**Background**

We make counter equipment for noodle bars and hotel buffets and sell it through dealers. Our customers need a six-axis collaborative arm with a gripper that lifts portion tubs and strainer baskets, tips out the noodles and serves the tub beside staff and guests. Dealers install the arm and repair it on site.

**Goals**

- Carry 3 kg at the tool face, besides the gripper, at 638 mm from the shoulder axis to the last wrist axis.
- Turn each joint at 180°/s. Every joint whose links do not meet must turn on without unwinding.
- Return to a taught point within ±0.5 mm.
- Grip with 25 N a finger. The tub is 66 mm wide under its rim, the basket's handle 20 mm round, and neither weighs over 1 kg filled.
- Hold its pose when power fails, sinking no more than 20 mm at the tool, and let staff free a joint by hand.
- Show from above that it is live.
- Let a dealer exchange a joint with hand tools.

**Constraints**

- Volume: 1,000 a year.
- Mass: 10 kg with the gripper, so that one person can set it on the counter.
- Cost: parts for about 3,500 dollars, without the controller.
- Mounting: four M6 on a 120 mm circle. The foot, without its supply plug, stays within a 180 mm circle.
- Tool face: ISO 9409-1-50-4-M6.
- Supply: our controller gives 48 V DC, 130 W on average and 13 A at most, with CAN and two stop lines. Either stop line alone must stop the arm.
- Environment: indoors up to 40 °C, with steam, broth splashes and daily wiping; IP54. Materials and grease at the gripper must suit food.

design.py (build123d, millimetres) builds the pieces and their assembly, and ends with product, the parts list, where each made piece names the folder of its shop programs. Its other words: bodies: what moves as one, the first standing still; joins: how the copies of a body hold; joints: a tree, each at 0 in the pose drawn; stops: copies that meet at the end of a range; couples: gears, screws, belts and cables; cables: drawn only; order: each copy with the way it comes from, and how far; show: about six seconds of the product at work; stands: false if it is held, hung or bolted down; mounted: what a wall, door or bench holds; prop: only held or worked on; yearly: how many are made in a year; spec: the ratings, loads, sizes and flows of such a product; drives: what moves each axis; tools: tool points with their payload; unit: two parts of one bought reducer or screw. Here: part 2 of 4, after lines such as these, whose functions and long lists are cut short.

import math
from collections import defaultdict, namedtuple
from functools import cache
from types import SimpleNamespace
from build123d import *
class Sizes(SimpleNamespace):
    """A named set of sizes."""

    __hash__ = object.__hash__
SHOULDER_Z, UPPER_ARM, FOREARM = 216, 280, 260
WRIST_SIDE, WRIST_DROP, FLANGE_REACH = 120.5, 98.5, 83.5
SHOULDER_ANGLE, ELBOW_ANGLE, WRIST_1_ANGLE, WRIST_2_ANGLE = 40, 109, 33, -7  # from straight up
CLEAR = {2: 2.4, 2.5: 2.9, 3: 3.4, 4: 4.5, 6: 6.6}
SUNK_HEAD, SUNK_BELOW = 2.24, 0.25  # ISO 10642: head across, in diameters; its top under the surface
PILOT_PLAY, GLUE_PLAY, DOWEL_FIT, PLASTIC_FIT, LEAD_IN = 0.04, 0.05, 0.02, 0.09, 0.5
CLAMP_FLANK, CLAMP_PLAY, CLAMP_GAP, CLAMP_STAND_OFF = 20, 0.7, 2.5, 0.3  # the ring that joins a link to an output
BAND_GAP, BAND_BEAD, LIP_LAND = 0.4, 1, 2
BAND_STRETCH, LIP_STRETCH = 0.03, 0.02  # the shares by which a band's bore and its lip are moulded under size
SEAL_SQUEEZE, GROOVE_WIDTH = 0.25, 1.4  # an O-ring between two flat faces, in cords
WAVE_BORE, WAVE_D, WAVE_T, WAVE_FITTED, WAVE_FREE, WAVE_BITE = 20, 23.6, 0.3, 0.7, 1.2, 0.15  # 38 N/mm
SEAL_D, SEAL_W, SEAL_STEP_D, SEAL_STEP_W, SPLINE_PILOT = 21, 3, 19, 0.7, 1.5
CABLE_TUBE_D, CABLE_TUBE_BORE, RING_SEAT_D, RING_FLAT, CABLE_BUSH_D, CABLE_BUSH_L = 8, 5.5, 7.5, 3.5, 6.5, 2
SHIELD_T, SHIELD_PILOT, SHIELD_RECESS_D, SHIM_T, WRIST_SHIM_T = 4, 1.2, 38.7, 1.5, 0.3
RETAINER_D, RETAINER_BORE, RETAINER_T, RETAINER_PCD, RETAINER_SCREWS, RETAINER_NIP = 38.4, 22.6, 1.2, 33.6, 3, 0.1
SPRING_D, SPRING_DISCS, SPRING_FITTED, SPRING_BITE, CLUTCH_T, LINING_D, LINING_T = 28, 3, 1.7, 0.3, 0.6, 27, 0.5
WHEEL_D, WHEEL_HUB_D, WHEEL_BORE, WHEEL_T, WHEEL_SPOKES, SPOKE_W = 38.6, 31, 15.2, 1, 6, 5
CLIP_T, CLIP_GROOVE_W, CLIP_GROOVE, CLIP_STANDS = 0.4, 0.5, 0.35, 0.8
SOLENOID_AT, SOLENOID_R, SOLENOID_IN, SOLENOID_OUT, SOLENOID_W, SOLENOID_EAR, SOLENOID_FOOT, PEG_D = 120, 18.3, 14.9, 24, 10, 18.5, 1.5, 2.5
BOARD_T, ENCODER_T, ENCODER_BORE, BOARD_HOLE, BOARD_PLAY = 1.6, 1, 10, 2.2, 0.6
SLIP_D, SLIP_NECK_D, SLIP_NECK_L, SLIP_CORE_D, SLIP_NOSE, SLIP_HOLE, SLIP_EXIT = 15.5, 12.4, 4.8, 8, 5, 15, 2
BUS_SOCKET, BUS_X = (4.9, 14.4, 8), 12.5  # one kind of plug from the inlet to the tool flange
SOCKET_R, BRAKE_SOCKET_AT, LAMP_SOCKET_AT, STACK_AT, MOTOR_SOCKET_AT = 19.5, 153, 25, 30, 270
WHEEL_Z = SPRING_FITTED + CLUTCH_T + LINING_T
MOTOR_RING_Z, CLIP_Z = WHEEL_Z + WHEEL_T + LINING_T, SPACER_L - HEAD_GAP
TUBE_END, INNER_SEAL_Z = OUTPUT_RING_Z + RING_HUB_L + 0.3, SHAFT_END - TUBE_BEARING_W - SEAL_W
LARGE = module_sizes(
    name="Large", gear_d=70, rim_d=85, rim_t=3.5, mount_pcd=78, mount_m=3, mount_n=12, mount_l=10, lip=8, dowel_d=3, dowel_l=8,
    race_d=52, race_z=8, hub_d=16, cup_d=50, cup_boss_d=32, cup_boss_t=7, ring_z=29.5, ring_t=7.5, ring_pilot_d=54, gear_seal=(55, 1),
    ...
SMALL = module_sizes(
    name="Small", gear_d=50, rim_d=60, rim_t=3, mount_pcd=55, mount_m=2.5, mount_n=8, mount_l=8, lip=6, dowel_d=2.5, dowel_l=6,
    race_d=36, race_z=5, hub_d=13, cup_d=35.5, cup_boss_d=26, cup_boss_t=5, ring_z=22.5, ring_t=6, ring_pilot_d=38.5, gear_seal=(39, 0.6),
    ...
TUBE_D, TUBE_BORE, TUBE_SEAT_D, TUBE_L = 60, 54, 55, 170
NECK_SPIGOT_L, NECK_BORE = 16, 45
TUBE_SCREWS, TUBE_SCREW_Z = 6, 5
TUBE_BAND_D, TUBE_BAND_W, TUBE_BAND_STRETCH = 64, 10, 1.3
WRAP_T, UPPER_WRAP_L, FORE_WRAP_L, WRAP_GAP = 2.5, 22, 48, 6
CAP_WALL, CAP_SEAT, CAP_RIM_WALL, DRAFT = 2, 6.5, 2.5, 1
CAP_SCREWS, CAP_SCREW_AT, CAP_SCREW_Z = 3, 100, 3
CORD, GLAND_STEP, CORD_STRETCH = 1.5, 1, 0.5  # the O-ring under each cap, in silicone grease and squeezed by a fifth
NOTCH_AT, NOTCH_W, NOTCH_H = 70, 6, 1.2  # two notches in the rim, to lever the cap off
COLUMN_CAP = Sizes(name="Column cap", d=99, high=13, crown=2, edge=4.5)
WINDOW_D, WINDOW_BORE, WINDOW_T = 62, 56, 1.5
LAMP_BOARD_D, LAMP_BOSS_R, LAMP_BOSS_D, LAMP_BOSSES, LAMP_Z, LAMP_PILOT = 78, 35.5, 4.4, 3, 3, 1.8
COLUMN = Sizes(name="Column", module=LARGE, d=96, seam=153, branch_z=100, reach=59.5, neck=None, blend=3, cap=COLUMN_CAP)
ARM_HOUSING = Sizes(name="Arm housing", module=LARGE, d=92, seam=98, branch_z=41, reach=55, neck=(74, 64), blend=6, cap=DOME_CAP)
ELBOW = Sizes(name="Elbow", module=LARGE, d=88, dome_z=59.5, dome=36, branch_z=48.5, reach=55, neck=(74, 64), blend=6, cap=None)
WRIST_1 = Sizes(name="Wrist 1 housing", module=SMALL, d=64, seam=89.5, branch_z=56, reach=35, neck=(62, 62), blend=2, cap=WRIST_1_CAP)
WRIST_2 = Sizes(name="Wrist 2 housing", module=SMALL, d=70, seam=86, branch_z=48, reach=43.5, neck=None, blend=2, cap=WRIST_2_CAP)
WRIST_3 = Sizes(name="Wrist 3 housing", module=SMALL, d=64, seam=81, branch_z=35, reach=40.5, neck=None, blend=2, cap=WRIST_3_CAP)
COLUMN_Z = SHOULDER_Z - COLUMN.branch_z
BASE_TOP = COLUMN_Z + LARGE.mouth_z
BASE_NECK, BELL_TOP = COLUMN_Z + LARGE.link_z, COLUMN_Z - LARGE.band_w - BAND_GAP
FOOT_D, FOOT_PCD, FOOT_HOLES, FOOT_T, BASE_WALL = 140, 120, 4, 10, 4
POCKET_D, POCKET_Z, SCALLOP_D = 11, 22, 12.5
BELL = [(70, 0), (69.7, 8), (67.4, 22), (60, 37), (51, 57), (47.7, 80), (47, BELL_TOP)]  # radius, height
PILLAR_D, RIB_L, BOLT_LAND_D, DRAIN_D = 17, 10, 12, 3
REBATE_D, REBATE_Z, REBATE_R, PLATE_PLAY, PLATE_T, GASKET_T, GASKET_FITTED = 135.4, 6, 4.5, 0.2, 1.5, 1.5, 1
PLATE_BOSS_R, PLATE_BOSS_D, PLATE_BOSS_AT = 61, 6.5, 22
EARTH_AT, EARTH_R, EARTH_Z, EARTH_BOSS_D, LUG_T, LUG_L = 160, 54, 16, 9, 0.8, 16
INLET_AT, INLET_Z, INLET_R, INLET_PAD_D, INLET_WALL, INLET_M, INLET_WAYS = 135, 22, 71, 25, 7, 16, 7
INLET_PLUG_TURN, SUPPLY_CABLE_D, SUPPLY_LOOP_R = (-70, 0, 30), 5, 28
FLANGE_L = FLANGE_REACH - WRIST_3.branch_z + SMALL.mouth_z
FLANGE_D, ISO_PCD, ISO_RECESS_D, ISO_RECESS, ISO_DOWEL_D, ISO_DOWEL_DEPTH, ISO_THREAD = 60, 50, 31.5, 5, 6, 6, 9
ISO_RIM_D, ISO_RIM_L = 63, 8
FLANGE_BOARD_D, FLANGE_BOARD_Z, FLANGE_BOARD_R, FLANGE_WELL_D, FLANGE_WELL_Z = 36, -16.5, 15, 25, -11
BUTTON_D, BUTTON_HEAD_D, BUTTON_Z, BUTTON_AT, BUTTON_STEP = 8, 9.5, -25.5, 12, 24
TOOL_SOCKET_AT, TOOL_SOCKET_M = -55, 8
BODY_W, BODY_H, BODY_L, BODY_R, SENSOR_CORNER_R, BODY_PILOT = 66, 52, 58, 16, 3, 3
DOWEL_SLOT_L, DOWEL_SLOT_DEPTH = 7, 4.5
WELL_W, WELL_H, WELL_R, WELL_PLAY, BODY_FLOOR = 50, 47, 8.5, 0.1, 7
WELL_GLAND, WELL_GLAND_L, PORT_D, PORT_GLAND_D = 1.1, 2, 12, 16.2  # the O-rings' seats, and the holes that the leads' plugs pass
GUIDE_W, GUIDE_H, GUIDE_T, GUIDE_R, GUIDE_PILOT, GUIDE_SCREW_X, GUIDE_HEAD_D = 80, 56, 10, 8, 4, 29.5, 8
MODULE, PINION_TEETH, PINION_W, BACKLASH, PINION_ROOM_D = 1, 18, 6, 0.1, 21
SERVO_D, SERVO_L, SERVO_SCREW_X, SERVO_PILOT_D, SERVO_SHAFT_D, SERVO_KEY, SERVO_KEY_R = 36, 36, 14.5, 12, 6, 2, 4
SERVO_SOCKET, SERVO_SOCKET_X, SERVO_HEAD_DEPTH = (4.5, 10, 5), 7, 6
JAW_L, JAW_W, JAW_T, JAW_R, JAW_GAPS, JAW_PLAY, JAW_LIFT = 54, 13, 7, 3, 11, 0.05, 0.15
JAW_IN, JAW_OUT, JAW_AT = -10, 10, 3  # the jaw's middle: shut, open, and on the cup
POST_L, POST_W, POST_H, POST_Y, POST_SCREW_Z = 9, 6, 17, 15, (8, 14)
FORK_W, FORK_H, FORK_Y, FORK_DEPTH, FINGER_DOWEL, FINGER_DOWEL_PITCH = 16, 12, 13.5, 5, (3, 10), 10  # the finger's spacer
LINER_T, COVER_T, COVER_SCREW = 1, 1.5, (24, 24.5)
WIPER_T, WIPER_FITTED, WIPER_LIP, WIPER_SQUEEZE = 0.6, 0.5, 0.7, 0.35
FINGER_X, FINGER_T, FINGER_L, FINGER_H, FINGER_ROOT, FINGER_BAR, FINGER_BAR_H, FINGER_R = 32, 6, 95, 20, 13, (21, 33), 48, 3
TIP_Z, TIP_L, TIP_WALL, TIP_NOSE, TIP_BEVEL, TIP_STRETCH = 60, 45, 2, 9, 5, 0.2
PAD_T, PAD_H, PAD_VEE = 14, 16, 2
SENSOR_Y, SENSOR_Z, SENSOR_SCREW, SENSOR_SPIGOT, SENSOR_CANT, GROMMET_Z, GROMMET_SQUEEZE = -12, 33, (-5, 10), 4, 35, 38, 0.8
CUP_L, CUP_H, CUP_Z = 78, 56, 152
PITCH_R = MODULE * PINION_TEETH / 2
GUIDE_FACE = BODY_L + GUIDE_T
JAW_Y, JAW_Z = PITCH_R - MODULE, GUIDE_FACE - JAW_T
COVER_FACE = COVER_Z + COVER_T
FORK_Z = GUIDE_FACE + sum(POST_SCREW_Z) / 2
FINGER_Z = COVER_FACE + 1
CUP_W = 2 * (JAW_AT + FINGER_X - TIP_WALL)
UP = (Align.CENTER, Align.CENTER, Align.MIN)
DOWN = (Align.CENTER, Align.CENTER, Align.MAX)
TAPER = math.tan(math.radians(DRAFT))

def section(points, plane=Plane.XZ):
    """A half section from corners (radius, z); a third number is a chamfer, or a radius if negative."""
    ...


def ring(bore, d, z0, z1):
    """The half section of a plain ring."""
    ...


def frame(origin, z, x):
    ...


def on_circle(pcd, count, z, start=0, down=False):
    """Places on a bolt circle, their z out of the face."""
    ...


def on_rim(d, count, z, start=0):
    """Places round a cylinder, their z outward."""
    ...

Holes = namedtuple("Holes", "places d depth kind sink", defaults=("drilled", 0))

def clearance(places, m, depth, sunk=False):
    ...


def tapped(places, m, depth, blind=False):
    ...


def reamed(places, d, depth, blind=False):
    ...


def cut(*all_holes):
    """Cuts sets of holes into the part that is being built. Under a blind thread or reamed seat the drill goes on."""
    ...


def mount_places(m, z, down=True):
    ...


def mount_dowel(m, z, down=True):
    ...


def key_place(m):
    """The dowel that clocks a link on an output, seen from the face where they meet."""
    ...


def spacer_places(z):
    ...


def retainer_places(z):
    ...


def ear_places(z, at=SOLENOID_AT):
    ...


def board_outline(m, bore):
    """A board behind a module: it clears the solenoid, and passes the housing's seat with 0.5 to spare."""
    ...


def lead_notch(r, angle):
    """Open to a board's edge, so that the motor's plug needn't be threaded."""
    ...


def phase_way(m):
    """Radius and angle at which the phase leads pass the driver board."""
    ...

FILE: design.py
@cache
def make_driver_board(m):
    with BuildPart() as board:
        extrude(board_outline(m, SLIP_HOLE) - lead_notch(*phase_way(m)), BOARD_T)
        cut(Holes(spacer_places(BOARD_T), BOARD_HOLE, BOARD_T))
    return board.part


@cache
def make_slip_ring_case(m):
    """Its neck floats in a grommet in the driver board, which keeps it from turning. The rings lie above the board, and the leads leave at the side."""
    bore, neck, r = SLIP_CORE_D / 2 + 0.05, SLIP_NECK_D / 2, SLIP_D / 2
    with BuildPart() as case:
        revolve(section([(bore, 0), (neck, 0, LEAD_IN), (neck, SLIP_NECK_L), (r, SLIP_NECK_L), (r, m.slip_l, 0.3), (0, m.slip_l), (0, m.slip_l - 2), (bore, m.slip_l - 2)]), Axis.Z)
    return case.part


@cache
def make_slip_ring_rotor(m):
    """Its nose is pressed into the cable tube."""
    nose, core, step = (CABLE_TUBE_BORE + PLASTIC_FIT) / 2, SLIP_CORE_D / 2, m.back_z + TUBE_END - m.slip_z
    with BuildPart() as rotor:
        revolve(section([(0, -SLIP_NOSE), (nose, -SLIP_NOSE, 0.3), (nose, step), (core, step), (core, m.slip_l - 2), (0, m.slip_l - 2)]), Axis.Z)
    return rotor.part


def band_section(m):
    seat, r, foot, top, heel = m.socket_d / 2, m.band_d / 2, -m.band_w, LIP_LAND - BAND_GAP, m.link_z + CLAMP_STAND_OFF
    bore, crest = (round(seat * (1 - stretch), 1) for stretch in (BAND_STRETCH, LIP_STRETCH))
    lip = [(crest + 0.3, top), (crest, top - 0.4), (crest, top - 0.7), (seat, 0), (seat, m.clamp_z + 1), (bore, m.clamp_z - LEAD_IN)]
    bead = [(bore, heel + BAND_BEAD), (bore - BAND_BEAD + 0.2, heel + 0.2), (bore - BAND_BEAD + 0.2, m.link_z), (bore, m.link_z)]
    return section([(bore, foot, LEAD_IN), (r, foot, -0.6), (r, top, -0.4), *lip, *bead])


@cache
def make_band(m):
    """An endless ring, drawn as moulded. It is stretched by 3 % over the link's land and the clamp, and its bead lies between them. Its lip, stretched by 2 %,
    runs in food-grade grease round the housing's nose, outside all the steel. Moulded 0.5 too large and 40 K warm, the bore keeps 1.5 % and the lip 0.5 %."""
    with BuildPart() as band:
        revolve(band_section(m), Axis.Z)
    return band.part


# ======================================== Housings, tubes and caps ========================================


def branch_plane(h):
    """Sections of the branch are drawn on this plane: radius across, then the distance from the barrel's axis."""
    return Plane(origin=(0, 0, h.branch_z), x_dir=(0, 1, 0), z_dir=(0, 0, -1))


def branch_axis(h):
    return Axis((0, 0, h.branch_z), (1, 0, 0))


def branch_end(h):
    return frame((h.reach, 0, h.branch_z), (1, 0, 0), (0, 0, 1))


def cap_seat_d(cap):
    return cap.d - 2 * CAP_WALL - 0.5


def gland_d(cap):
    return cap_seat_d(cap) - 2 * GLAND_STEP


def o_ring_bore(cap):
    return gland_d(cap) - CORD_STRETCH


def rim_bore(h):
    return min(cap_seat_d(h.cap) - 2 * CAP_RIM_WALL, h.d - 2 * h.module.wall - 1)


def dome_section(points, r, z, high, plane=Plane.XZ):
    """A half section through points from the axis to (r, z), closed by a quarter ellipse."""
    with BuildSketch(plane) as sketch:
        with BuildLine():
            Polyline((0, z + high), *points, (r, z))
            EllipticalCenterArc((0, z), r, high, start_angle=0, arc_size=90)
        make_face()
    return sketch.sketch


@cache
def housing_skin(h):
    """Barrel and branch as one blended body."""
    (root, end), nose = h.neck or (h.module.socket_d, h.module.socket_d), h.module.neck_l
    reach = h.reach if h.neck else h.reach - nose
    with BuildPart() as skin:
        revolve(ring(0, h.d, 0, h.seam) if h.cap else dome_section([(0, nose), (h.d / 2, nose)], h.d / 2, h.dome_z, h.dome), Axis.Z)
        revolve(section([(0, 0), (root / 2, 0), (end / 2, reach), (0, reach)], branch_plane(h)), branch_axis(h))
        fillet(skin.edges().filter_by(GeomType.BSPLINE), h.blend)
    return skin.part


def socket_nose(m, mouth, way):
    """Corners of a socket's outside, from its mouth back to the link: the collar, and the groove for the clamp's lip."""
    return [(r, mouth + way * z) for r, z in ((0, 0), (m.collar_d / 2, 0), (m.collar_d / 2, m.collar_t), (m.neck_d / 2, m.collar_t), (m.neck_d / 2, m.neck_l), (0, m.neck_l))]


def socket_bore(m, mouth, way, stock):
    """Corners of a socket from its mouth inward: the bore that centres it on the spigot."""
    r, floor = m.spigot_d / 2 - stock, mouth + way * m.throat
    lead = [(r, mouth)] if stock else [(r + 0.3, mouth), (r, mouth + way * 0.3)]
    return [(0, mouth), *lead, (r, floor), (m.spigot_d / 2 + 0.5, floor)]


@cache
def housing_room(h, stock=0):
    """The hollow; with stock it is the sand core."""
    m, r = h.module, h.d / 2 - h.module.wall
    with BuildPart() as room:
        if h.cap:
            seat, rim, top = m.gear_d / 2 - stock, rim_bore(h) / 2, h.seam + CAP_SEAT
            lead = [(seat, 0)] if stock else [(seat + 0.8, 0), (seat, 0.8)]
            revolve(section([(0, 0), *lead, (seat, m.lip - stock / 5), (r, m.lip + (r - m.gear_d / 2) / 5, -1.5), (r, h.seam - 5), (rim, h.seam - 2), (rim, top), (0, top)]), Axis.Z)
        else:
            revolve(dome_section([*socket_bore(m, 0, 1, stock), (r - 2, m.throat + 2), (r, m.throat + 4.5)], r, h.dome_z, h.dome - m.wall, Plane.XZ.rotated((0, 0, 180))), Axis.Z)
        if h.neck:
            root, end = (d / 2 - m.wall for d in h.neck)
            branch = [(0, 0), (root, 0), (end + (root - end) / 7, h.reach - 7, -2), (NECK_BORE / 2, h.reach - 2), (NECK_BORE / 2, h.reach + NECK_SPIGOT_L), (0, h.reach + NECK_SPIGOT_L)]
        else:
            wide = m.socket_d / 2 - m.wall
            branch = [*socket_bore(m, h.reach, -1, stock), (wide, h.reach - m.throat - 1.5, -2), (wide, 0), (0, 0)]
        revolve(section(branch, branch_plane(h)), branch_axis(h))
    return room.part


def socket_holes(m, mouth):
    """For the output's dowel, so that a joint goes together one way only; mouth has its z out of the socket."""
    return [reamed([mouth * key_place(m)], m.key_d + DOWEL_FIT, m.spigot_l, blind=True)]


def has_socket(h):
    return not (h.neck and h.cap)


def socket_mouth(h):
    return branch_end(h) if h.cap else Rot(180, 0, 0)


def tube_screw_places(d, z):
    return on_rim(d, TUBE_SCREWS, z, 180 / TUBE_SCREWS)


def cap_screw_places(d, z):
    return on_rim(d, CAP_SCREWS, z + CAP_SCREW_Z, CAP_SCREW_AT)


def housing_face_holes(h):
    m = h.module
    return [tapped(mount_places(m, 0), m.mount_m, m.lip + 3), reamed(mount_dowel(m, 0), m.dowel_d - DOWEL_FIT, m.dowel_l - m.rim_t, blind=True)]


def housing_rim_holes(h):
    holes = [tapped(cap_screw_places(cap_seat_d(h.cap), h.seam), 2, CAP_RIM_WALL + 1.5)] if h.cap else []
    if h.neck:
        holes.append(tapped([branch_end(h) * p for p in tube_screw_places(TUBE_SEAT_D, TUBE_SCREW_Z)], 3, (TUBE_SEAT_D - NECK_BORE) / 2 + 0.5))
    return holes


@cache
def make_housing(h):
    """Column, arm housing, elbow and the three wrist housings."""
    with BuildPart() as housing:
        add(housing_skin(h))
        if h.cap:
            seat, gland, top = cap_seat_d(h.cap) / 2, gland_d(h.cap) / 2, h.seam + CAP_SEAT
            revolve(section([(0, h.seam), (seat, h.seam), (seat, top - CORD), (gland, top - CORD), (gland, top, 0.3), (0, top)]), Axis.Z)
            land, past = h.module.socket_d / 2, h.d / 2 + 1  # the band's lip runs here
            revolve(section([(land - 0.3, 0), (past, 0), (past, LIP_LAND), (land, LIP_LAND), (land, 0.3)]), Axis.Z, mode=Mode.SUBTRACT)
        if h.neck:
            r, end = (TUBE_SEAT_D - GLUE_PLAY) / 2, h.reach + NECK_SPIGOT_L
            revolve(section([(0, h.reach), (r, h.reach), (r, end, 0.8), (0, end)], branch_plane(h)), branch_axis(h))
        else:
            revolve(section(socket_nose(h.module, h.reach, -1), branch_plane(h)), branch_axis(h))
        if not h.cap:
            revolve(section(socket_nose(h.module, 0, 1)), Axis.Z)
        add(housing_room(h), mode=Mode.SUBTRACT)
        cut(*housing_rim_holes(h), *(housing_face_holes(h) if h.cap else []), *(socket_holes(h.module, socket_mouth(h)) if has_socket(h) else []))
    return housing.part


def arm_tube_section():
    r, seat, bore, deep = TUBE_D / 2, TUBE_SEAT_D / 2, TUBE_BORE / 2, NECK_SPIGOT_L + 1
    return section([(seat, 0, LEAD_IN), (r, 0, 0.3), (r, TUBE_L, 0.3), (seat, TUBE_L, LEAD_IN), (seat, TUBE_L - deep), (bore, TUBE_L - deep - 0.5), (bore, deep + 0.5), (seat, deep)])


def arm_tube_holes():
    return [clearance(tube_screw_places(TUBE_D, TUBE_SCREW_Z) + tube_screw_places(TUBE_D, TUBE_L - TUBE_SCREW_Z), 3, 4, sunk=True)]


@cache
def make_arm_tube():
    with BuildPart() as tube:
        revolve(arm_tube_section(), Axis.Z)
        cut(*arm_tube_holes())
    return tube.part


def tube_band_section():
    bore = (TUBE_D - TUBE_BAND_STRETCH) / 2
    return section([(bore, 0), (TUBE_BAND_D / 2, 0, -0.6), (TUBE_BAND_D / 2, TUBE_BAND_W, -0.6), (bore, TUBE_BAND_W)])


@cache
def make_tube_band():
    """An endless ring that is slid over the tube's screws."""
    with BuildPart() as band:
        revolve(tube_band_section(), Axis.Z)
    return band.part


@cache
def make_wrap(length):
    """The pale wrap at the lower end of each tube. It carries nothing."""
    r, tight = TUBE_D / 2 + WRAP_T, TUBE_D / 2 - 0.2
    with BuildPart() as wrap:
        revolve(section([(tight, 0), (r, 0, -1.5), (r, length, -1.5), (tight, length)]), Axis.Z)
    return wrap.part


def cap_section(cap, inset=0):
    """A drafted skirt, a round edge and a crown; with inset, the same further in."""
    r, shoulder = cap.d / 2 - inset, cap.high - cap.crown - inset
    corner = (r - TAPER * shoulder, shoulder)
    with BuildSketch(Plane.XZ) as sketch:
        with BuildLine():
            Polyline((0, cap.high - inset), (0, 0), (r, 0), corner)
            TangentArc((0, cap.high - inset), corner, tangent=(1, 0))
        make_face()
        fillet(sketch.vertices().sort_by_distance((*corner, 0))[0], cap.edge - inset)
    return sketch.sketch


def cap_room(cap):
    """The inside, with a lead-in for the O-ring."""
    r = cap.d / 2 - CAP_WALL
    return cap_section(cap, CAP_WALL) + section([(0, 0), (r + 0.4, 0), (r - 0.1, 0.8), (0, 0.8)])


def cap_holes(cap):
    return [clearance(cap_screw_places(cap.d, 0), 2, CAP_WALL + 0.5, sunk=True)]


WINDOW_Z = COLUMN_CAP.high - 2.4


def lamp_places(z):
    return on_circle(2 * LAMP_BOSS_R, LAMP_BOSSES, z, 0, True)


def cap_wall(cap):
    """The half section of the moulded wall; the column's cap has an opening with a ledge for the window."""
    wall = cap_section(cap) - cap_room(cap)
    if cap is COLUMN_CAP:
        r, bore = WINDOW_D / 2, WINDOW_BORE / 2
        wall += section([(0, WINDOW_Z - 1.6), (r + 0.5, WINDOW_Z - 1.6), (r + 2, WINDOW_Z + 0.3), (0, WINDOW_Z + 0.3)])
        wall -= section([(0, 0), (bore - 0.2, 0), (bore, WINDOW_Z), (r + 0.1, WINDOW_Z), (r + 0.2, cap.high + 1), (0, cap.high + 1)])
    return wall


@cache
def cap_notches(cap):
    with BuildPart() as notches:
        with BuildSketch():
            with PolarLocations(cap.d / 2, 2, NOTCH_AT):
                Rectangle(4 * CAP_WALL, NOTCH_W)
        extrude(amount=NOTCH_H, taper=10)
    return notches.part


@cache
def cap_moulding(cap):
    with BuildPart() as shell:
        revolve(cap_wall(cap), Axis.Z)
        add(cap_notches(cap), mode=Mode.SUBTRACT)
        if cap is COLUMN_CAP:
            with Locations(*lamp_places(LAMP_Z)):
                Cone(LAMP_BOSS_D / 2 + 0.15, LAMP_BOSS_D / 2, WINDOW_Z - LAMP_Z, align=DOWN)
                Cone(LAMP_PILOT / 2 - 0.06, LAMP_PILOT / 2, 6.5, align=DOWN, mode=Mode.SUBTRACT)
    return shell.part


@cache
def make_cap(cap):
    with BuildPart() as piece:
        add(cap_moulding(cap))
        cut(*cap_holes(cap))
    return piece.part


@cache
def make_window():
    """The lit disc in the column's cap, crowned like it."""
    r = WINDOW_D / 2
    with BuildPart() as window:
        with BuildSketch(Plane.XZ):
            with BuildLine():
                Polyline((0, WINDOW_T + 0.7), (0, 0), (r, 0), (r - 0.05, WINDOW_T))
                TangentArc((0, WINDOW_T + 0.7), (r - 0.05, WINDOW_T), tangent=(1, 0))
            make_face()
        revolve(axis=Axis.Z)
    return window.part


@cache
def make_lamp_board():
    with BuildPart() as board:
        Cylinder(LAMP_BOARD_D / 2, BOARD_T, align=UP)
        cut(Holes(lamp_places(0), CLEAR[2], BOARD_T))
    return board.part


# ======================================== Base ========================================


def bell_section(inset, top):
    """The bell's outline, or its inside; top: the corners that close it."""
    foot, hip, belly, waist, throat, neck, _ = [(r - inset, z - inset / 3 * (8 < z < 60)) for r, z in BELL]
    with BuildSketch(Plane.XZ) as sketch:
        with BuildLine():
            Polyline(neck, *top, (0, 0), foot, hip)
            ThreePointArc(hip, belly, waist)
            ThreePointArc(waist, throat, neck)
        make_face()
    return sketch.sketch


def foot_places(z):
    return on_circle(FOOT_PCD, FOOT_HOLES, z)


def plate_places(z):
    return on_circle(2 * PLATE_BOSS_R, FOOT_HOLES, z, PLATE_BOSS_AT, True)


INLET = Rot(0, 0, INLET_AT) * Pos(INLET_R, 0, INLET_Z) * Rot(0, 88, 0)  # leans by the die's draft
EARTH = on_circle(2 * EARTH_R, 1, EARTH_Z, EARTH_AT, True)[0]


def inlet_arch(width):
    """The pad's outline: round over the socket, and widening a little down to the foot."""
    with BuildSketch() as sketch:
        Circle(width / 2)
        Polygon((0, -width / 2), (INLET_Z + 2, -width / 2 - 1), (INLET_Z + 2, width / 2 + 1), (0, width / 2), align=None)
    return sketch.sketch


@cache
def base_skin():
    """The bell, with the seat of the band, the inlet's pad and the scallops over the bolts."""
    with BuildPart() as skin:
        revolve(bell_section(0, [BELL[-1], (LARGE.socket_d / 2, BELL_TOP), (LARGE.socket_d / 2, BASE_NECK), (0, BASE_NECK)]), Axis.Z)
        with BuildSketch(INLET):
            add(inlet_arch(INLET_PAD_D))
        extrude(amount=-16)
        split(bisect_by=Plane.XY, keep=Keep.TOP)
        with BuildSketch(Plane.XY.offset(POCKET_Z)):  # the pockets' thin outer edges end at a flat land
            with PolarLocations((FOOT_PCD + RIB_L) / 2, FOOT_HOLES):
                SlotCenterToCenter(RIB_L, SCALLOP_D)
        extrude(amount=40, taper=-1.5, mode=Mode.SUBTRACT)
    return skin.part


@cache
def base_room():
    """The hollow under the throat, less the pillars round the pockets and the bosses for the plate and the earth lug."""
    wall, roof = BELL[-1][0] - BASE_WALL, BASE_TOP - LARGE.throat
    with BuildPart() as room:
        revolve(bell_section(BASE_WALL, [(wall, roof - 6.5), (wall - 2, roof - 3), (LARGE.spigot_d / 2 + 0.5, roof), (0, roof)]), Axis.Z)
        with BuildSketch(INLET * Pos(0, 0, -INLET_WALL)):
            add(inlet_arch(INLET_PAD_D - 6))
        extrude(amount=-16)
        split(bisect_by=Plane.XY, keep=Keep.TOP)
        for z, r, count, at, d in ((0, FOOT_PCD / 2, FOOT_HOLES, 0, PILLAR_D), (REBATE_Z, PLATE_BOSS_R, FOOT_HOLES, PLATE_BOSS_AT, PLATE_BOSS_D), (EARTH_Z, EARTH_R, 1, EARTH_AT, EARTH_BOSS_D)):
            with BuildSketch(Plane.XY.offset(z)):
                with PolarLocations(r + RIB_L / 2, count, at):
                    SlotCenterToCenter(RIB_L, d)
            extrude(amount=BASE_NECK, taper=-1.5, mode=Mode.SUBTRACT)
    return room.part


def rebate_outline(play=0):
    """The seat of the bottom plate: a land runs on all the way round, past the bolts' pillars."""
    with BuildSketch() as outline:
        Circle(REBATE_D / 2 - play)
        with PolarLocations((FOOT_PCD + RIB_L) / 2, FOOT_HOLES):
            SlotCenterToCenter(RIB_L, BOLT_LAND_D + 2 * play, mode=Mode.SUBTRACT)
        fillet([v for v in outline.vertices() if math.hypot(v.X, v.Y) > REBATE_D / 2 - 1], REBATE_R - play)
    return outline.sketch


def base_pockets():
    return Holes(foot_places(POCKET_Z), POCKET_D, POCKET_Z - FOOT_T, "counterbore")


def base_holes():
    drains = Holes(on_rim(FOOT_D, FOOT_HOLES, FOOT_T + DRAIN_D / 2 + 0.1), DRAIN_D, (FOOT_D - FOOT_PCD - POCKET_D) / 2 + 1)
    return [clearance(foot_places(FOOT_T), 6, FOOT_T), tapped(plate_places(REBATE_Z), 3, 7, blind=True), tapped([INLET], INLET_M, INLET_WALL + 1),
            tapped([EARTH], 4, 7, blind=True), drains]


@cache
def make_base():
    with BuildPart() as base:
        add(base_skin())
        revolve(section(socket_nose(LARGE, BASE_TOP, -1)), Axis.Z)
        add(base_room(), mode=Mode.SUBTRACT)
        revolve(section([*socket_bore(LARGE, BASE_TOP, -1, 0)[:4], (0, BASE_TOP - LARGE.throat)]), Axis.Z, mode=Mode.SUBTRACT)
        extrude(rebate_outline(), REBATE_Z, mode=Mode.SUBTRACT)
        cut(base_pockets(), *base_holes(), *socket_holes(LARGE, Pos(0, 0, BASE_TOP)))
    return base.part


@cache
def make_bottom_sheet(thickness):
    """The bottom plate, and the closed-cell gasket that it squeezes by a third."""
    with BuildPart() as sheet:
        extrude(rebate_outline(PLATE_PLAY), thickness)
        cut(clearance(plate_places(0), 3, thickness))
    return sheet.part


@cache
def make_earth_lug():
    """A crimped ring terminal; its barrel lies along -x."""
    with BuildPart() as lug:
        with BuildSketch():
            Circle(4)
            Rectangle(LUG_L, 3.5, align=(Align.MAX, Align.CENTER))
            Circle(CLEAR[4] / 2, mode=Mode.SUBTRACT)
        extrude(amount=LUG_T)
        with Locations(Pos(-LUG_L, 0, 1.7) * Rot(0, 90, 0)):
            Cylinder(1.6, 6, align=UP)
    return lug.part


@cache
def make_inlet():
    """The round socket for the controller's cable; the base joint's plug goes into its back."""
    with BuildPart() as socket:
        revolve(section([(0, -12), (INLET_M / 2, -12), (INLET_M / 2, 0), (9.5, 0), (9.5, 2), (8, 2), (8, 8, 0.5), (6.5, 8), (6.5, 1), (0, 1)]), Axis.Z)
        with BuildSketch(Plane.XY.offset(1)):
            with PolarLocations(4, INLET_WAYS):
                Circle(0.8)
        extrude(amount=5)
    return socket.part


@cache
def make_inlet_plug():
    """The angled plug of the controller's cable."""
    with BuildPart() as plug:
        revolve(section([(7.8, 2.5), (9.5, 2.5, 0.5), (9.5, 11, 0.5), (7, 11), (7, 24, -3), (0, 24), (0, 8), (7.8, 8)]), Axis.Z)
        with Locations(Pos(0, 0, 17.5) * Rot(*INLET_PLUG_TURN)):
            Cone(5, 4, 18, align=UP)
    return plug.part


# ======================================== Tool flange ========================================


def iso_places(z):
    return on_circle(ISO_PCD, 4, z, 45)


def button_places():
    return [p for k in (-0.5, 0.5) for p in on_rim(FLANGE_D, 1, BUTTON_Z, BUTTON_AT + k * BUTTON_STEP)]


def flange_board_places(z):
    return on_circle(2 * FLANGE_BOARD_R, 3, z, 90, True)


TOOL_SOCKET = on_rim(FLANGE_D, 1, BUTTON_Z, TOOL_SOCKET_AT)[0]

FLANGE_MOUTH = Pos(0, 0, -FLANGE_L) * Rot(180, 0, 0)


def tool_flange_section(groove=True):
    m, r, rim, bore, seat = SMALL, FLANGE_D / 2, ISO_RIM_D / 2, SMALL.spigot_d / 2, -FLANGE_L + SMALL.mouth_z + SMALL.band_w
    nose = socket_nose(m, -FLANGE_L, 1)[1:-1] if groove else [(m.collar_d / 2, -FLANGE_L), (m.collar_d / 2, m.neck_l - FLANGE_L)]
    return section([(bore, -FLANGE_L, 0.3), *nose, (m.socket_d / 2, m.neck_l - FLANGE_L), (m.socket_d / 2, seat), (r, seat + 0.5), (r, r - rim - ISO_RIM_L), (rim, -ISO_RIM_L), (rim, 0, 0.8), (ISO_RECESS_D / 2, 0, LEAD_IN),
                    (ISO_RECESS_D / 2, -ISO_RECESS), (0, -ISO_RECESS), (0, FLANGE_WELL_Z), (FLANGE_WELL_D / 2, FLANGE_WELL_Z), (FLANGE_WELL_D / 2, FLANGE_BOARD_Z), (bore, FLANGE_BOARD_Z)])


def tool_flange_holes():
    wall = (FLANGE_D - SMALL.spigot_d) / 2 + 1
    return [tapped(iso_places(0), 6, ISO_THREAD, blind=True), reamed(on_circle(ISO_PCD, 1, 0), ISO_DOWEL_D, ISO_DOWEL_DEPTH, blind=True), *socket_holes(SMALL, FLANGE_MOUTH),
            tapped(flange_board_places(FLANGE_BOARD_Z), 2, 5, blind=True), Holes(button_places(), BUTTON_D, wall, "drilled", BUTTON_HEAD_D + 1),
            tapped([TOOL_SOCKET], TOOL_SOCKET_M, wall)]


@cache
def make_tool_flange():
    with BuildPart() as flange:
        revolve(tool_flange_section(), Axis.Z)
        cut(*tool_flange_holes())
    return flange.part


@cache
def make_flange_board():
    with BuildPart() as board:
        Cylinder(FLANGE_BOARD_D / 2, BOARD_T, align=UP)
        cut(Holes(on_circle(2 * FLANGE_BOARD_R, 3, BOARD_T, -90), BOARD_HOLE, BOARD_T))
    return board.part


@cache
def make_button():
    """One frees the arm for hand guiding, the other stores a point."""
    r, head = (BUTTON_D - GLUE_PLAY) / 2, BUTTON_HEAD_D / 2
    with BuildPart() as button:
        revolve(section([(0, -10), (r, -10), (r, r - head - 0.5), (head, -0.5), (head, 0.3), (3.5, 0.3), (3.5, 1, 0.4), (0, 1)]), Axis.Z)
    return button.part


@cache
def make_tool_socket():
    with BuildPart() as socket:
        revolve(section([(0, -10), (4, -10), (4, 0), (5, 0), (5, 1.5), (4, 1.5), (4, 6), (0, 6)]), Axis.Z)
    return socket.part


@cache
def make_tool_plug():
    """An angled M8 plug; its lead leaves toward the gripper."""
    with BuildPart() as plug:
        revolve(section([(3.88, 2), (4.8, 2), (4.8, 13, -2), (0, 13), (0, 6), (3.88, 6)]), Axis.Z)
        with Locations(Pos(0, 0, 9.5) * Rot(0, -90, 0)):
            Cone(3.2, 2.6, 14, align=UP)
    return plug.part


# ======================================== Gripper ========================================


def guide_screw_places(z):
    return [Pos(side * GUIDE_SCREW_X, 0, z) for side in (-1, 1)]


def servo_places(z):
    return [Pos(side * SERVO_SCREW_X, 0, z) for side in (-1, 1)]


def cover_places(z):
    return [Pos(a * COVER_SCREW[0], b * COVER_SCREW[1], z) for a in (-1, 1) for b in (-1, 1)]


def sensor_places(x):
    return [Pos(x, SENSOR_Y + side * SENSOR_SCREW[0], SENSOR_Z + side * SENSOR_SCREW[1]) * Rot(0, 90, 0) for side in (-1, 1)]


def post_places(x):
    return [Pos(x, POST_Y, GUIDE_FACE + z) * Rot(0, 90, 0) for z in POST_SCREW_Z]


def finger_dowel_places(x):
    return [Pos(x, FORK_Y + side * FINGER_DOWEL_PITCH / 2, FORK_Z) * Rot(0, 90, 0) for side in (-1, 1)]


GROMMET = Pos(0, -BODY_H / 2, GROMMET_Z) * Rot(90, 0, 0)
SENSOR_PORT = Pos(BODY_W / 2, SENSOR_Y, SENSOR_Z) * Rot(0, 90, 0)
SERVO_PORT = Pos(0, 0, BODY_L - GUIDE_PILOT) * Rot(180, 0, 0)
BODY_SIDE = (BODY_W - WELL_W) / 2


def port_gland(port):
    """The seat of the O-ring round the sensor's spigot, and round the servo's."""
    return Holes([port], PORT_GLAND_D, (1 - SEAL_SQUEEZE) * CORD, "counterbore")


def body_outline():
    """The corner under the sensor is filled out, so that all of its back lies on a flat."""
    with BuildSketch() as sketch:
        Rectangle(BODY_W, BODY_H)
        fillet([v for v in sketch.vertices() if v.X < 0 or v.Y > 0], BODY_R)
        fillet(sketch.vertices().sort_by_distance((BODY_W / 2, -BODY_H / 2, 0))[0], SENSOR_CORNER_R)
    return sketch.sketch


def well_outline(wider=0, z=0):
    with BuildSketch(Plane.XY.offset(z)) as sketch:
        RectangleRounded(WELL_W + 2 * wider, WELL_H + 2 * wider, WELL_R + wider)
    return sketch.sketch


def dowel_slot():
    """It runs toward the pilot, so the tool flange's dowel only clocks the gripper, and the pilot alone centres it."""
    with BuildSketch() as sketch:
        with Locations((ISO_PCD / 2, 0)):
            SlotOverall(DOWEL_SLOT_L, ISO_DOWEL_D + PILOT_PLAY)
    return sketch.sketch


def gripper_body_holes():
    return [clearance(iso_places(BODY_FLOOR), 6, BODY_FLOOR), tapped(guide_screw_places(BODY_L), 4, 8, blind=True), tapped(sensor_places(BODY_W / 2), 3, BODY_SIDE + 1),
            Holes([SENSOR_PORT], PORT_D, BODY_SIDE + 1), Holes([GROMMET], PORT_D, (BODY_H - WELL_H) / 2, "drilled", PORT_D + 0.6)]


@cache
def make_gripper_body():
    """The well is shut all round: by O-rings at the guide, the servo and the sensor, by the lead's grommet, and by flange sealant under the screws in its floor and roof."""
    with BuildPart() as body:
        extrude(body_outline(), BODY_L)
        Cylinder((ISO_RECESS_D - PILOT_PLAY) / 2, BODY_PILOT, align=DOWN)  # ISO 9409-1 pilot
        chamfer(body.edges().group_by(Axis.Z)[0], LEAD_IN)
        extrude(dowel_slot(), DOWEL_SLOT_DEPTH, mode=Mode.SUBTRACT)
        chamfer(body.edges(Select.LAST).group_by(Axis.Z)[0], 0.3)
        extrude(well_outline(0, BODY_FLOOR), BODY_L, mode=Mode.SUBTRACT)
        extrude(well_outline(WELL_GLAND, BODY_L), -WELL_GLAND_L, mode=Mode.SUBTRACT)
        chamfer(body.faces().sort_by(Axis.Z)[-1].inner_wires()[0].edges(), 0.3)
        cut(*gripper_body_holes(), port_gland(SENSOR_PORT))
    return body.part


@cache
def make_guide_seal():
    """An O-ring, stretched round the guide's pilot."""
    path = well_outline((WELL_GLAND - WELL_PLAY) / 2).wire()
    with BuildPart() as seal:
        with BuildSketch(Plane(path @ 0, z_dir=path % 0)):
            Circle(CORD / 2)
        sweep(path=path)
    return seal.part


def jaw_channels():
    """Their ends stop the jaws."""
    with BuildSketch(Plane.XY.offset(GUIDE_FACE)) as sketch:
        for side in (-1, 1):
            with Locations((side * (JAW_IN + JAW_OUT) / 2, side * (JAW_Y + JAW_W / 2))):
                RectangleRounded(JAW_L + JAW_OUT - JAW_IN, JAW_W, JAW_R - 0.2)
    return sketch.sketch


def guide_holes():
    through = GUIDE_T + GUIDE_PILOT
    return [Holes([Pos(0, 0, GUIDE_FACE)], SERVO_PILOT_D, through), clearance(guide_screw_places(GUIDE_FACE), 4, through), Holes(guide_screw_places(GUIDE_FACE), GUIDE_HEAD_D, 4.5, "counterbore"),
            clearance(servo_places(GUIDE_FACE), 3, through), Holes(servo_places(GUIDE_FACE), 6, SERVO_HEAD_DEPTH, "counterbore"), tapped(cover_places(GUIDE_FACE), 2.5, 6.5, blind=True)]


@cache
def make_jaw_guide():
    with BuildPart() as guide:
        with BuildSketch(Plane.XY.offset(BODY_L)):
            RectangleRounded(GUIDE_W, GUIDE_H, GUIDE_R)
        extrude(amount=GUIDE_T)
        extrude(well_outline(-WELL_PLAY, BODY_L), -GUIDE_PILOT)
        chamfer(guide.edges().group_by(Axis.Z)[0], LEAD_IN)
        extrude(jaw_channels(), JAW_T, dir=(0, 0, -1), mode=Mode.SUBTRACT)
        with Locations((0, 0, JAW_Z)):
            Cylinder(PINION_ROOM_D / 2, JAW_T, align=UP, mode=Mode.SUBTRACT)
        cut(*guide_holes(), port_gland(SERVO_PORT))
    return guide.part


def post_slots(wider=0):
    with BuildSketch() as sketch:
        with GridLocations(0, 2 * POST_Y, 1, 2):
            RectangleRounded(POST_L + JAW_OUT - JAW_IN + 0.8 + 2 * wider, POST_W + 0.6 + 2 * wider, 0.8 + wider)
    return sketch.sketch


@cache
def make_guide_sheet(thickness, wider=0):
    """The cover, the wiper's sheet or the liner. Each jaw is longer than its slot and shuts it in every position."""
    with BuildPart() as sheet:
        with BuildSketch():
            RectangleRounded(GUIDE_W, GUIDE_H, GUIDE_R)
            add(post_slots(wider), mode=Mode.SUBTRACT)
        extrude(amount=thickness)
        cut(clearance(cover_places(thickness), 2.5, thickness), Holes(guide_screw_places(thickness), GUIDE_HEAD_D, thickness))
    return sheet.part


def make_guide_liner():
    """The jaws slide on it, and the wiper's lips reach through its slots. It is bedded on the guide in food-grade sealant."""
    return make_guide_sheet(LINER_T, WIPER_LIP + 0.1)


@cache
def make_jaw_wiper():
    """The cover's gasket, z toward the jaws. A lip round each slot presses on the jaw's back, clear of the teeth: it keeps broth out and grease in"""
    with BuildPart() as wiper:
        add(make_guide_sheet(WIPER_T))
        extrude(Pos(0, 0, WIPER_T) * post_slots(WIPER_LIP), WIPER_FITTED + LINER_T + JAW_LIFT + WIPER_SQUEEZE - WIPER_T, taper=10)
        extrude(post_slots(), JAW_T, mode=Mode.SUBTRACT)
    return wiper.part


@cache
def make_blanking_plug():
    """Shuts one of the two holes through which the whole head is unscrewed from the body."""
    r = GUIDE_HEAD_D / 2 + 0.1
    with BuildPart() as plug:
        revolve(section([(0, GUIDE_FACE - COVER_FACE), (r, GUIDE_FACE - COVER_FACE, LEAD_IN), (r, 0), (r + 1, 0), (r + 1, 0.6, -0.4), (0, 0.6)]), Axis.Z)
    return plug.part


def jaw_outline():
    with BuildSketch(Plane.XY.offset(JAW_Z)) as sketch:
        with Locations((0, JAW_Y + JAW_W / 2)):
            RectangleRounded(JAW_L, JAW_W - 2 * JAW_PLAY, JAW_R)
    return sketch.sketch


def post_outline():
    with BuildSketch(Plane.XY.offset(JAW_Z)) as sketch:
        with Locations((0, POST_Y)):
            RectangleRounded(POST_L, POST_W, 1)
    return sketch.sketch


def jaw_holes():
    return [tapped(post_places(POST_L / 2), 3, POST_L)]


@cache
def make_jaw():
    """A rack with a post for the finger. Teeth and slide run in food-grade grease (NSF H1)."""
    flank, half = math.tan(math.radians(20)), math.pi * MODULE / 4 + BACKLASH / 2
    root, mouth = half - 1.25 * MODULE * flank, half + 1.5 * MODULE * flank
    with BuildPart() as jaw:
        extrude(jaw_outline(), JAW_T - JAW_LIFT)
        extrude(post_outline(), JAW_T + POST_H)
        with BuildSketch(Plane.XY.offset(JAW_Z)):
            with Locations((0, PITCH_R)), GridLocations(math.pi * MODULE, 0, JAW_GAPS, 1):
                Polygon((-mouth, -1.5 * MODULE), (mouth, -1.5 * MODULE), (root, 1.25 * MODULE), (-root, 1.25 * MODULE), align=None)
        extrude(amount=JAW_T, mode=Mode.SUBTRACT)
        cut(*jaw_holes())
    return jaw.part


@cache
def make_pinion():
    base, tip, root = PITCH_R * math.cos(math.radians(20)), PITCH_R + MODULE, PITCH_R - 1.25 * MODULE
    involute = lambda r: math.tan(a := math.acos(min(base / r, 1))) - a
    half = lambda r: (math.pi * MODULE / 2 - BACKLASH) / (2 * PITCH_R) + involute(PITCH_R) - involute(r)
    point = lambda r, side: (r * math.cos(half(r)), side * r * math.sin(half(r)))
    with BuildSketch() as tooth:
        with BuildLine():
            for side in (-1, 1):
                Line(point(root - 0.2, side), point(base, side))
                Spline(*[point(base + (tip - base) * k / 4, side) for k in range(5)])
            ThreePointArc(point(tip, -1), (tip, 0), point(tip, 1))
            Line(point(root - 0.2, -1), point(root - 0.2, 1))
        make_face()
    with BuildPart() as pinion:
        with BuildSketch():
            Circle(root)
            with PolarLocations(0, PINION_TEETH):
                add(tooth.sketch)
            Circle(SERVO_SHAFT_D / 2, mode=Mode.SUBTRACT)
            with Locations((SERVO_KEY_R / 2, 0)):
                Rectangle(SERVO_KEY_R, SERVO_KEY, mode=Mode.SUBTRACT)  # DIN 6885 keyway
        extrude(amount=PINION_W)
    return pinion.part


def finger_outline():
    """Along the tool and upward: a root on the jaw's post, a bar that steadies a basket's handle, and the blade."""
    top, (near, far), blade, bar = FORK_Y + FORK_W / 2, FINGER_BAR, FINGER_H / 2, FINGER_BAR_H / 2
    with BuildSketch() as sketch:
        Polygon((0, -blade / 2), (near, -blade / 2), (near, -bar), (far, -bar), (far, -blade), (FINGER_L, -blade), (FINGER_L, blade), (far, blade), (far, bar), (near, bar),
                (near, blade), (FINGER_ROOT + 1, blade), (FINGER_ROOT + 1, top), (0, top), align=None)
        fillet(sketch.vertices(), FINGER_R)
    return sketch.sketch


def finger_holes():
    flat = lambda places: [Pos(p.position.Z - FINGER_Z, p.position.Y, FINGER_T) for p in places]
    return [clearance(flat(post_places(0)), 3, FINGER_T), reamed(flat(finger_dowel_places(0)), FINGER_DOWEL[0] + DOWEL_FIT, FINGER_T)]


@cache
def make_finger():
    with BuildPart() as finger:
        extrude(finger_outline(), FINGER_T)
        cut(*finger_holes())
    return finger.part


def finger_spacer_holes():
    d, length = FINGER_DOWEL
    return [clearance(post_places(FINGER_X), 3, FINGER_X - POST_L / 2), reamed(finger_dowel_places(FINGER_X), d - DOWEL_FIT, length - FINGER_T, blind=True)]


@cache
def make_finger_spacer():
    """Its fork fits the flanks of the jaw's post, and two dowels locate the finger on its other end. Their play lets the tip stray by 0.3; the screws only clamp."""
    fork, mouth = POST_W + PILOT_PLAY, POST_L / 2 - FORK_DEPTH
    with BuildPart() as spacer:
        with BuildSketch(Plane.YZ.offset(mouth)):
            with Locations((FORK_Y, FORK_Z)):
                Rectangle(FORK_W, FORK_H)
        extrude(amount=FINGER_X - mouth)
        with Locations((mouth, POST_Y, FORK_Z)):
            Box(2 * FORK_DEPTH, fork, FORK_H, mode=Mode.SUBTRACT)
        chamfer(spacer.edges().filter_by(Axis.Z).group_by(Axis.X)[0].sort_by(Axis.Y)[1:3], 0.3)
        cut(*finger_spacer_holes())
    return spacer.part


@cache
def make_fingertip():
    """A sleeve that is stretched over the blade, z along it. The tub's rim rests on its top, and its bevelled nose finds a tub that stands aside."""
    wide, high = FINGER_T + 2 * TIP_WALL, FINGER_H + 2 * TIP_WALL
    with BuildPart() as tip:
        for z, less in ((0, 0), (TIP_L - TIP_NOSE, 0), (TIP_L, TIP_BEVEL)):
            with BuildSketch(Plane.XY.offset(z)):
                with Locations((less / 2, 0)):
                    RectangleRounded(wide - less, high - less, 1)
        loft(ruled=True)
        Box(FINGER_T - TIP_STRETCH, FINGER_H - TIP_STRETCH, FINGER_L - TIP_Z, align=UP, mode=Mode.SUBTRACT)
    return tip.part


@cache
def make_handle_pad():
    """On the inside of the finger's bar; the two vees close to 16 on a basket's handle, and stand clear of a tub."""
    half = (FINGER_BAR[1] - FINGER_BAR[0]) / 2
    with BuildPart() as pad:
        with BuildSketch(Plane.XZ):
            Polygon((-half, 0), (half, 0), (half - 0.5, PAD_T), (half - 1.5, PAD_T), (0, PAD_T - PAD_VEE), (1.5 - half, PAD_T), (0.5 - half, PAD_T), align=None)
        extrude(amount=PAD_H / 2, both=True)
    return pad.part


SERVO_FACE = BODY_L - GUIDE_PILOT
SERVO_BACK = SERVO_FACE - SERVO_L
SERVO_THREADS = tapped(servo_places(SERVO_FACE), 3, 6)


@cache
def make_servo_case():
    """The plugs of the gripper's lead and of the sensor go into two sockets in its back."""
    with BuildPart() as case:
        with Locations(*[(side * SERVO_SOCKET_X, 0, SERVO_BACK) for side in (-1, 1)]):
            Box(*SERVO_SOCKET, align=DOWN)
        revolve(section([(0, SERVO_BACK), (SERVO_D / 2, SERVO_BACK, 1), (SERVO_D / 2, SERVO_FACE, 0.5), (SERVO_PILOT_D / 2 - 0.05, SERVO_FACE),
                         (SERVO_PILOT_D / 2 - 0.05, BODY_L, 0.3), (SERVO_SHAFT_D / 2, BODY_L), (SERVO_SHAFT_D / 2, SERVO_FACE - 8), (0, SERVO_FACE - 8)]), Axis.Z)
        cut(SERVO_THREADS)
    return case.part


@cache
def make_servo_shaft():
    with BuildPart() as shaft:
        revolve(section([(0, SERVO_FACE - 8), (SERVO_SHAFT_D / 2 - 0.02, SERVO_FACE - 8), (SERVO_SHAFT_D / 2 - 0.02, GUIDE_FACE - 0.5, 0.4), (0, GUIDE_FACE - 0.5)]), Axis.Z)
        with Locations((2.9, 0, JAW_Z + 0.5)):
            Box(SERVO_KEY, SERVO_KEY - 0.04, PINION_W - 0.5, align=UP)
    return shaft.part


@cache
def make_sensor_case():
    """A sealed distance sensor beside the near finger. Its leads are potted in the spigot that locates it."""
    with BuildPart() as case:
        with Locations((BODY_W / 2 + 7, SENSOR_Y, SENSOR_Z)):
            Box(14, 20, 28)
        fillet(case.edges().filter_by(Axis.X), 2)
        with Locations(SENSOR_PORT):
            Cylinder(PORT_D / 2 - 0.05, SENSOR_SPIGOT, align=DOWN)
        chamfer(case.edges().group_by(Axis.X)[0], LEAD_IN)
        cut(clearance(sensor_places(BODY_W / 2 + 14), 3, 14), Holes(sensor_places(BODY_W / 2 + 14), 6, 4))
    return case.part


@cache
def make_sensor_head():
    """Its beam is canted inward: it passes under the finger and meets the back of a tub that is in the jaws."""
    lens = Pos(GUIDE_W / 2 + 7.5, SENSOR_Y, SENSOR_Z + 36) * Rot(0, -SENSOR_CANT, 0)
    with BuildPart() as head:
        with Locations((GUIDE_W / 2 + 7.5, SENSOR_Y, SENSOR_Z + 14)):
            Box(14, 20, 30, align=UP)
        fillet(head.edges().filter_by(Axis.Z), 4)
        split(bisect_by=Plane(lens), keep=Keep.BOTTOM)
        cut(Holes([lens], 10, 1))
    return head.part


@cache
def make_cup():
    """A tub of noodles, its rim on the fingers; z = 0 is under the rim."""
    with BuildPart() as cup:
        for inset, mode in ((0, Mode.ADD), (0.8, Mode.SUBTRACT)):
            for z, less in ((inset - CUP_H + 3, 14), (-FINGER_H / 2, 0), (3, 0)):
                with BuildSketch(Plane.XY.offset(z)):
                    RectangleRounded(CUP_W - less - 2 * inset, CUP_L - less - 2 * inset, 10 - inset)
            loft(ruled=True, mode=mode)
        with BuildSketch():
            RectangleRounded(CUP_W + 6, CUP_L + 6, 13)
            RectangleRounded(CUP_W - 1, CUP_L - 1, 9.5, mode=Mode.SUBTRACT)
        extrude(amount=3)
    return cup.part


# ======================================== Where everything sits ========================================

HOME = Location()
AT_SHOULDER = Pos(0, 0, SHOULDER_Z) * Rot(0, -SHOULDER_ANGLE, 0)  # each link runs along its frame's z
AT_ELBOW = AT_SHOULDER * Pos(0, 0, UPPER_ARM) * Rot(0, -ELBOW_ANGLE, 0)
AT_WRIST_1 = AT_ELBOW * Pos(0, 0, FOREARM) * Rot(0, -WRIST_1_ANGLE, 0)
AT_WRIST_2 = AT_WRIST_1 * Pos(0, WRIST_SIDE, WRIST_DROP) * Rot(0, 0, WRIST_2_ANGLE)
AT_TOOL = AT_WRIST_2 * frame((FLANGE_REACH, 0, 0), (1, 0, 0), (0, -1, 0))
AT_ELBOW_SHELL = AT_ELBOW * frame((0, COLUMN.reach, 0), (0, -1, 0), (0, 0, 1))
AT_COLUMN = frame((0, 0, COLUMN_Z), (0, 0, 1), (0, 1, 0))
AT_WRIST_2_SHELL = AT_WRIST_1 * frame((0, WRIST_SIDE, WRIST_2.branch_z), (0, 0, -1), (0, -1, 0))
AT_WRIST_3_SHELL = AT_WRIST_2 * frame((WRIST_3.branch_z, 0, 0), (-1, 0, 0), (0, 0, -1))
ARM_FACE_Y, WRIST_FACE_Y = COLUMN.reach - LARGE.mouth_z, WRIST_SIDE - WRIST_2.reach + SMALL.mouth_z


def joint(name, housing, at, link, mouth, output_link, parent_is_output=False):
    """A driven axis: its housing at a place on one link, its output in a socket's mouth on the other."""
    m = housing.module
    return Sizes(name=name, housing=housing, m=m, at=at, link=link, out=mouth * Pos(0, 0, -m.mouth_z), output_link=output_link, rotor=f"{name} rotor", brake=f"{name} brake pin",
                 clutch=f"{name} brake wheel", parent_is_output=parent_is_output)


JOINTS = J1, J2, J3, J4, J5, J6 = [
    joint("base", COLUMN, AT_COLUMN, "column", Pos(0, 0, BASE_TOP), "foot", True),
    joint("shoulder", ARM_HOUSING, AT_SHOULDER * frame((0, ARM_FACE_Y, 0), (0, 1, 0), (0, 0, 1)), "upper arm", AT_COLUMN * socket_mouth(COLUMN), "column", True),
    joint("elbow", ARM_HOUSING, AT_SHOULDER * frame((0, ARM_FACE_Y, UPPER_ARM), (0, 1, 0), (0, 0, -1)), "upper arm", AT_ELBOW_SHELL * socket_mouth(ELBOW), "forearm"),
    joint("wrist 1", WRIST_1, AT_ELBOW * frame((0, WRIST_FACE_Y, FOREARM), (0, -1, 0), (0, 0, -1)), "forearm", AT_WRIST_2_SHELL * socket_mouth(WRIST_2), "wrist link 1"),
    joint("wrist 2", WRIST_2, AT_WRIST_2_SHELL, "wrist link 1", AT_WRIST_3_SHELL * socket_mouth(WRIST_3), "wrist link 2"),
    joint("wrist 3", WRIST_3, AT_WRIST_3_SHELL, "wrist link 2", AT_TOOL * FLANGE_MOUTH, "tool"),
]

PLACES, BODIES, JOINS = defaultdict(list), defaultdict(list), []


def point(at, x=0, y=0, z=0):
    return [round(v, 4) for v in (at * Pos(x, y, z)).position]


def way(at, x=0, y=0, z=1):
    return [round(v, 6) for v in (at * Pos(x, y, z)).position - at.position]


def copy(piece, at, body):
    """Notes one more copy of a piece on a body, and gives its name."""
    PLACES[piece].append(at)
    BODIES[body].append(name := f"{piece}-{len(PLACES[piece])}")
    return name


def put(names, at, travel):
    """A step of the assembly: from travel along the z of at."""
    return {"put": [names] if isinstance(names, str) else names, "from": way(at, z=math.copysign(1, travel)), "travel": abs(travel)}


def group(name, steps, at, travel):
    return [{"group": name, "steps": steps}, put("@" + name, at, travel)]


def screws(piece, at, places, body, travel=30):
    """One step for screws that stand side by side."""
    return put([copy(piece, at * p, body) for p in places], at * places[0], travel)


def sunk_screws(piece, at, places, body):
    return [put(copy(piece, at * p * Pos(0, 0, -SUNK_BELOW), body), at * p, 25) for p in places]


def joined(name, other, how):
    JOINS.append([name, other, how])
    return name


def cap_screw(m, length):
    return f"Screw M{m}x{length}"


def stainless_screw(m, length):
    return f"Stainless screw M{m}x{length}"


def o_ring(bore, cord=CORD):
    return f"O-ring {bore:g}x{cord}"


def face_seal(bore, cord, at, body):
    """An O-ring in a groove that lies under the face at."""
    return copy(o_ring(bore, cord), at * Pos(0, 0, -(1 - SEAL_SQUEEZE) * cord / 2), body)


def sunk_screw(m, length):
    return f"Sunk screw M{m}x{length}"


def socket_places(m):
    """The driver board's sockets on the board's own frame: harness from the branch, slip ring, brake, motor, encoder board, and the lamp."""
    on_top, rim = lambda r, angle: on_circle(2 * r, 1, BOARD_T, angle)[0], m.board_d / 2 - 5
    places = dict(side=on_top(BUS_X, 0), bore=on_top(BUS_X, 180), brake=on_top(rim, BRAKE_SOCKET_AT), motor=on_top(SOCKET_R, MOTOR_SOCKET_AT),
                  stack=on_circle(2 * SOCKET_R, 1, 0, STACK_AT, True)[0])
    return places | ({"lamp": on_top(rim, LAMP_SOCKET_AT)} if m is LARGE else {})


def motor_steps(j):
    """The motor is built on the bench, and the wave generator is pressed on against its shoulder and secured while it can be seen. Only stator and magnets are bonded."""
    m, at, fixed = j.m, j.at, j.link
    own, high = lambda piece, body: copy(f"{m.name} {piece}", at, body), lambda z: at * Pos(0, 0, z)
    case, j.shield, shaft = own("motor case", fixed), own("end shield", fixed), own("rotor shaft", j.rotor)
    j.stator, j.magnets, j.cam = joined(own("stator", fixed), case, "glue"), joined(own("rotor", j.rotor), shaft, "glue"), joined(own("wave generator", j.rotor), shaft, "press")
    front = [copy("Bearing outer ring", high(m.front_bearing_z), fixed), joined(copy("Bearing inner ring", high(m.front_bearing_z), j.rotor), shaft, "press")]
    rear = [joined(copy("Flanged outer ring", high(m.rear_bearing_z), fixed), j.shield, "press"), joined(copy("Flanged bearing inner ring", high(m.rear_bearing_z), j.rotor), shaft, "press")]
    inner_z = m.back_z + INNER_SEAL_Z
    inner = [joined(copy("Tube bearing outer ring", high(inner_z + SEAL_W), j.rotor), shaft, "press"), copy("Tube bearing inner ring", high(inner_z + SEAL_W), j.output_link)]
    rotor = [{"put": [shaft]}, put(j.magnets, at, -50 if m.nest else 50), put(front, at, -30), put(joined(copy("Tube seal", high(inner_z), j.rotor), shaft, "press"), at, 15), put(inner, at, 15)]
    shield = [{"put": [j.shield]}, put(rear, at, 15), put(copy("Bearing retainer", high(m.retainer_z), fixed), at, 15), screws(cap_screw(2, 5), at, retainer_places(m.retainer_z + RETAINER_T), fixed)]
    return [{"put": [case]}, put(j.stator, at, 60), put(copy("Wave spring", high(m.front_bearing_z + WAVE_BITE - WAVE_FREE), fixed), at, 50), *group(j.rotor, rotor, at, 70),
            *group(f"{j.name} shield", shield, at, 30), put(joined(copy("Shaft seal", high(m.seal_z), fixed), case, "press"), at, -25), put(j.cam, at, -25),
            put(copy("Cam retaining ring", high(m.ring_z - CLIP_T), j.rotor), at, -10)]


def brake_steps(j):
    """One retaining ring holds the whole clutch."""
    at, back = j.at, j.at * Pos(0, 0, j.m.back_z)
    on_shaft, solenoid_at = lambda piece, z, body=j.rotor: copy(piece, back * Pos(0, 0, z), body), back * Rot(0, 0, SOLENOID_AT)
    j.solenoid, j.pin = copy("Brake solenoid", solenoid_at, j.link), copy("Brake pin", solenoid_at * Pos(SOLENOID_R, 0, 0), j.brake)
    shims = [on_shaft("Shim", -SHIM_T)] + ([on_shaft("Wrist shim", 0)] if j.m.spring_z else [])
    stack = [on_shaft(f"{j.m.name} brake spring", j.m.spring_z), on_shaft("Clutch plate", SPRING_FITTED), on_shaft("Brake lining", WHEEL_Z - LINING_T),
             on_shaft("Brake wheel", WHEEL_Z, j.clutch), on_shaft("Brake lining", WHEEL_Z + WHEEL_T), on_shaft("Motor encoder ring", 0), on_shaft("Retaining ring", CLIP_Z)]
    j.lining, j.wheel = stack[2:4]
    return [*[put(piece, at, 20) for piece in shims + stack], put([j.solenoid, j.pin], at, 20), screws(cap_screw(2, 5), back, ear_places(SOLENOID_FOOT), j.link)]
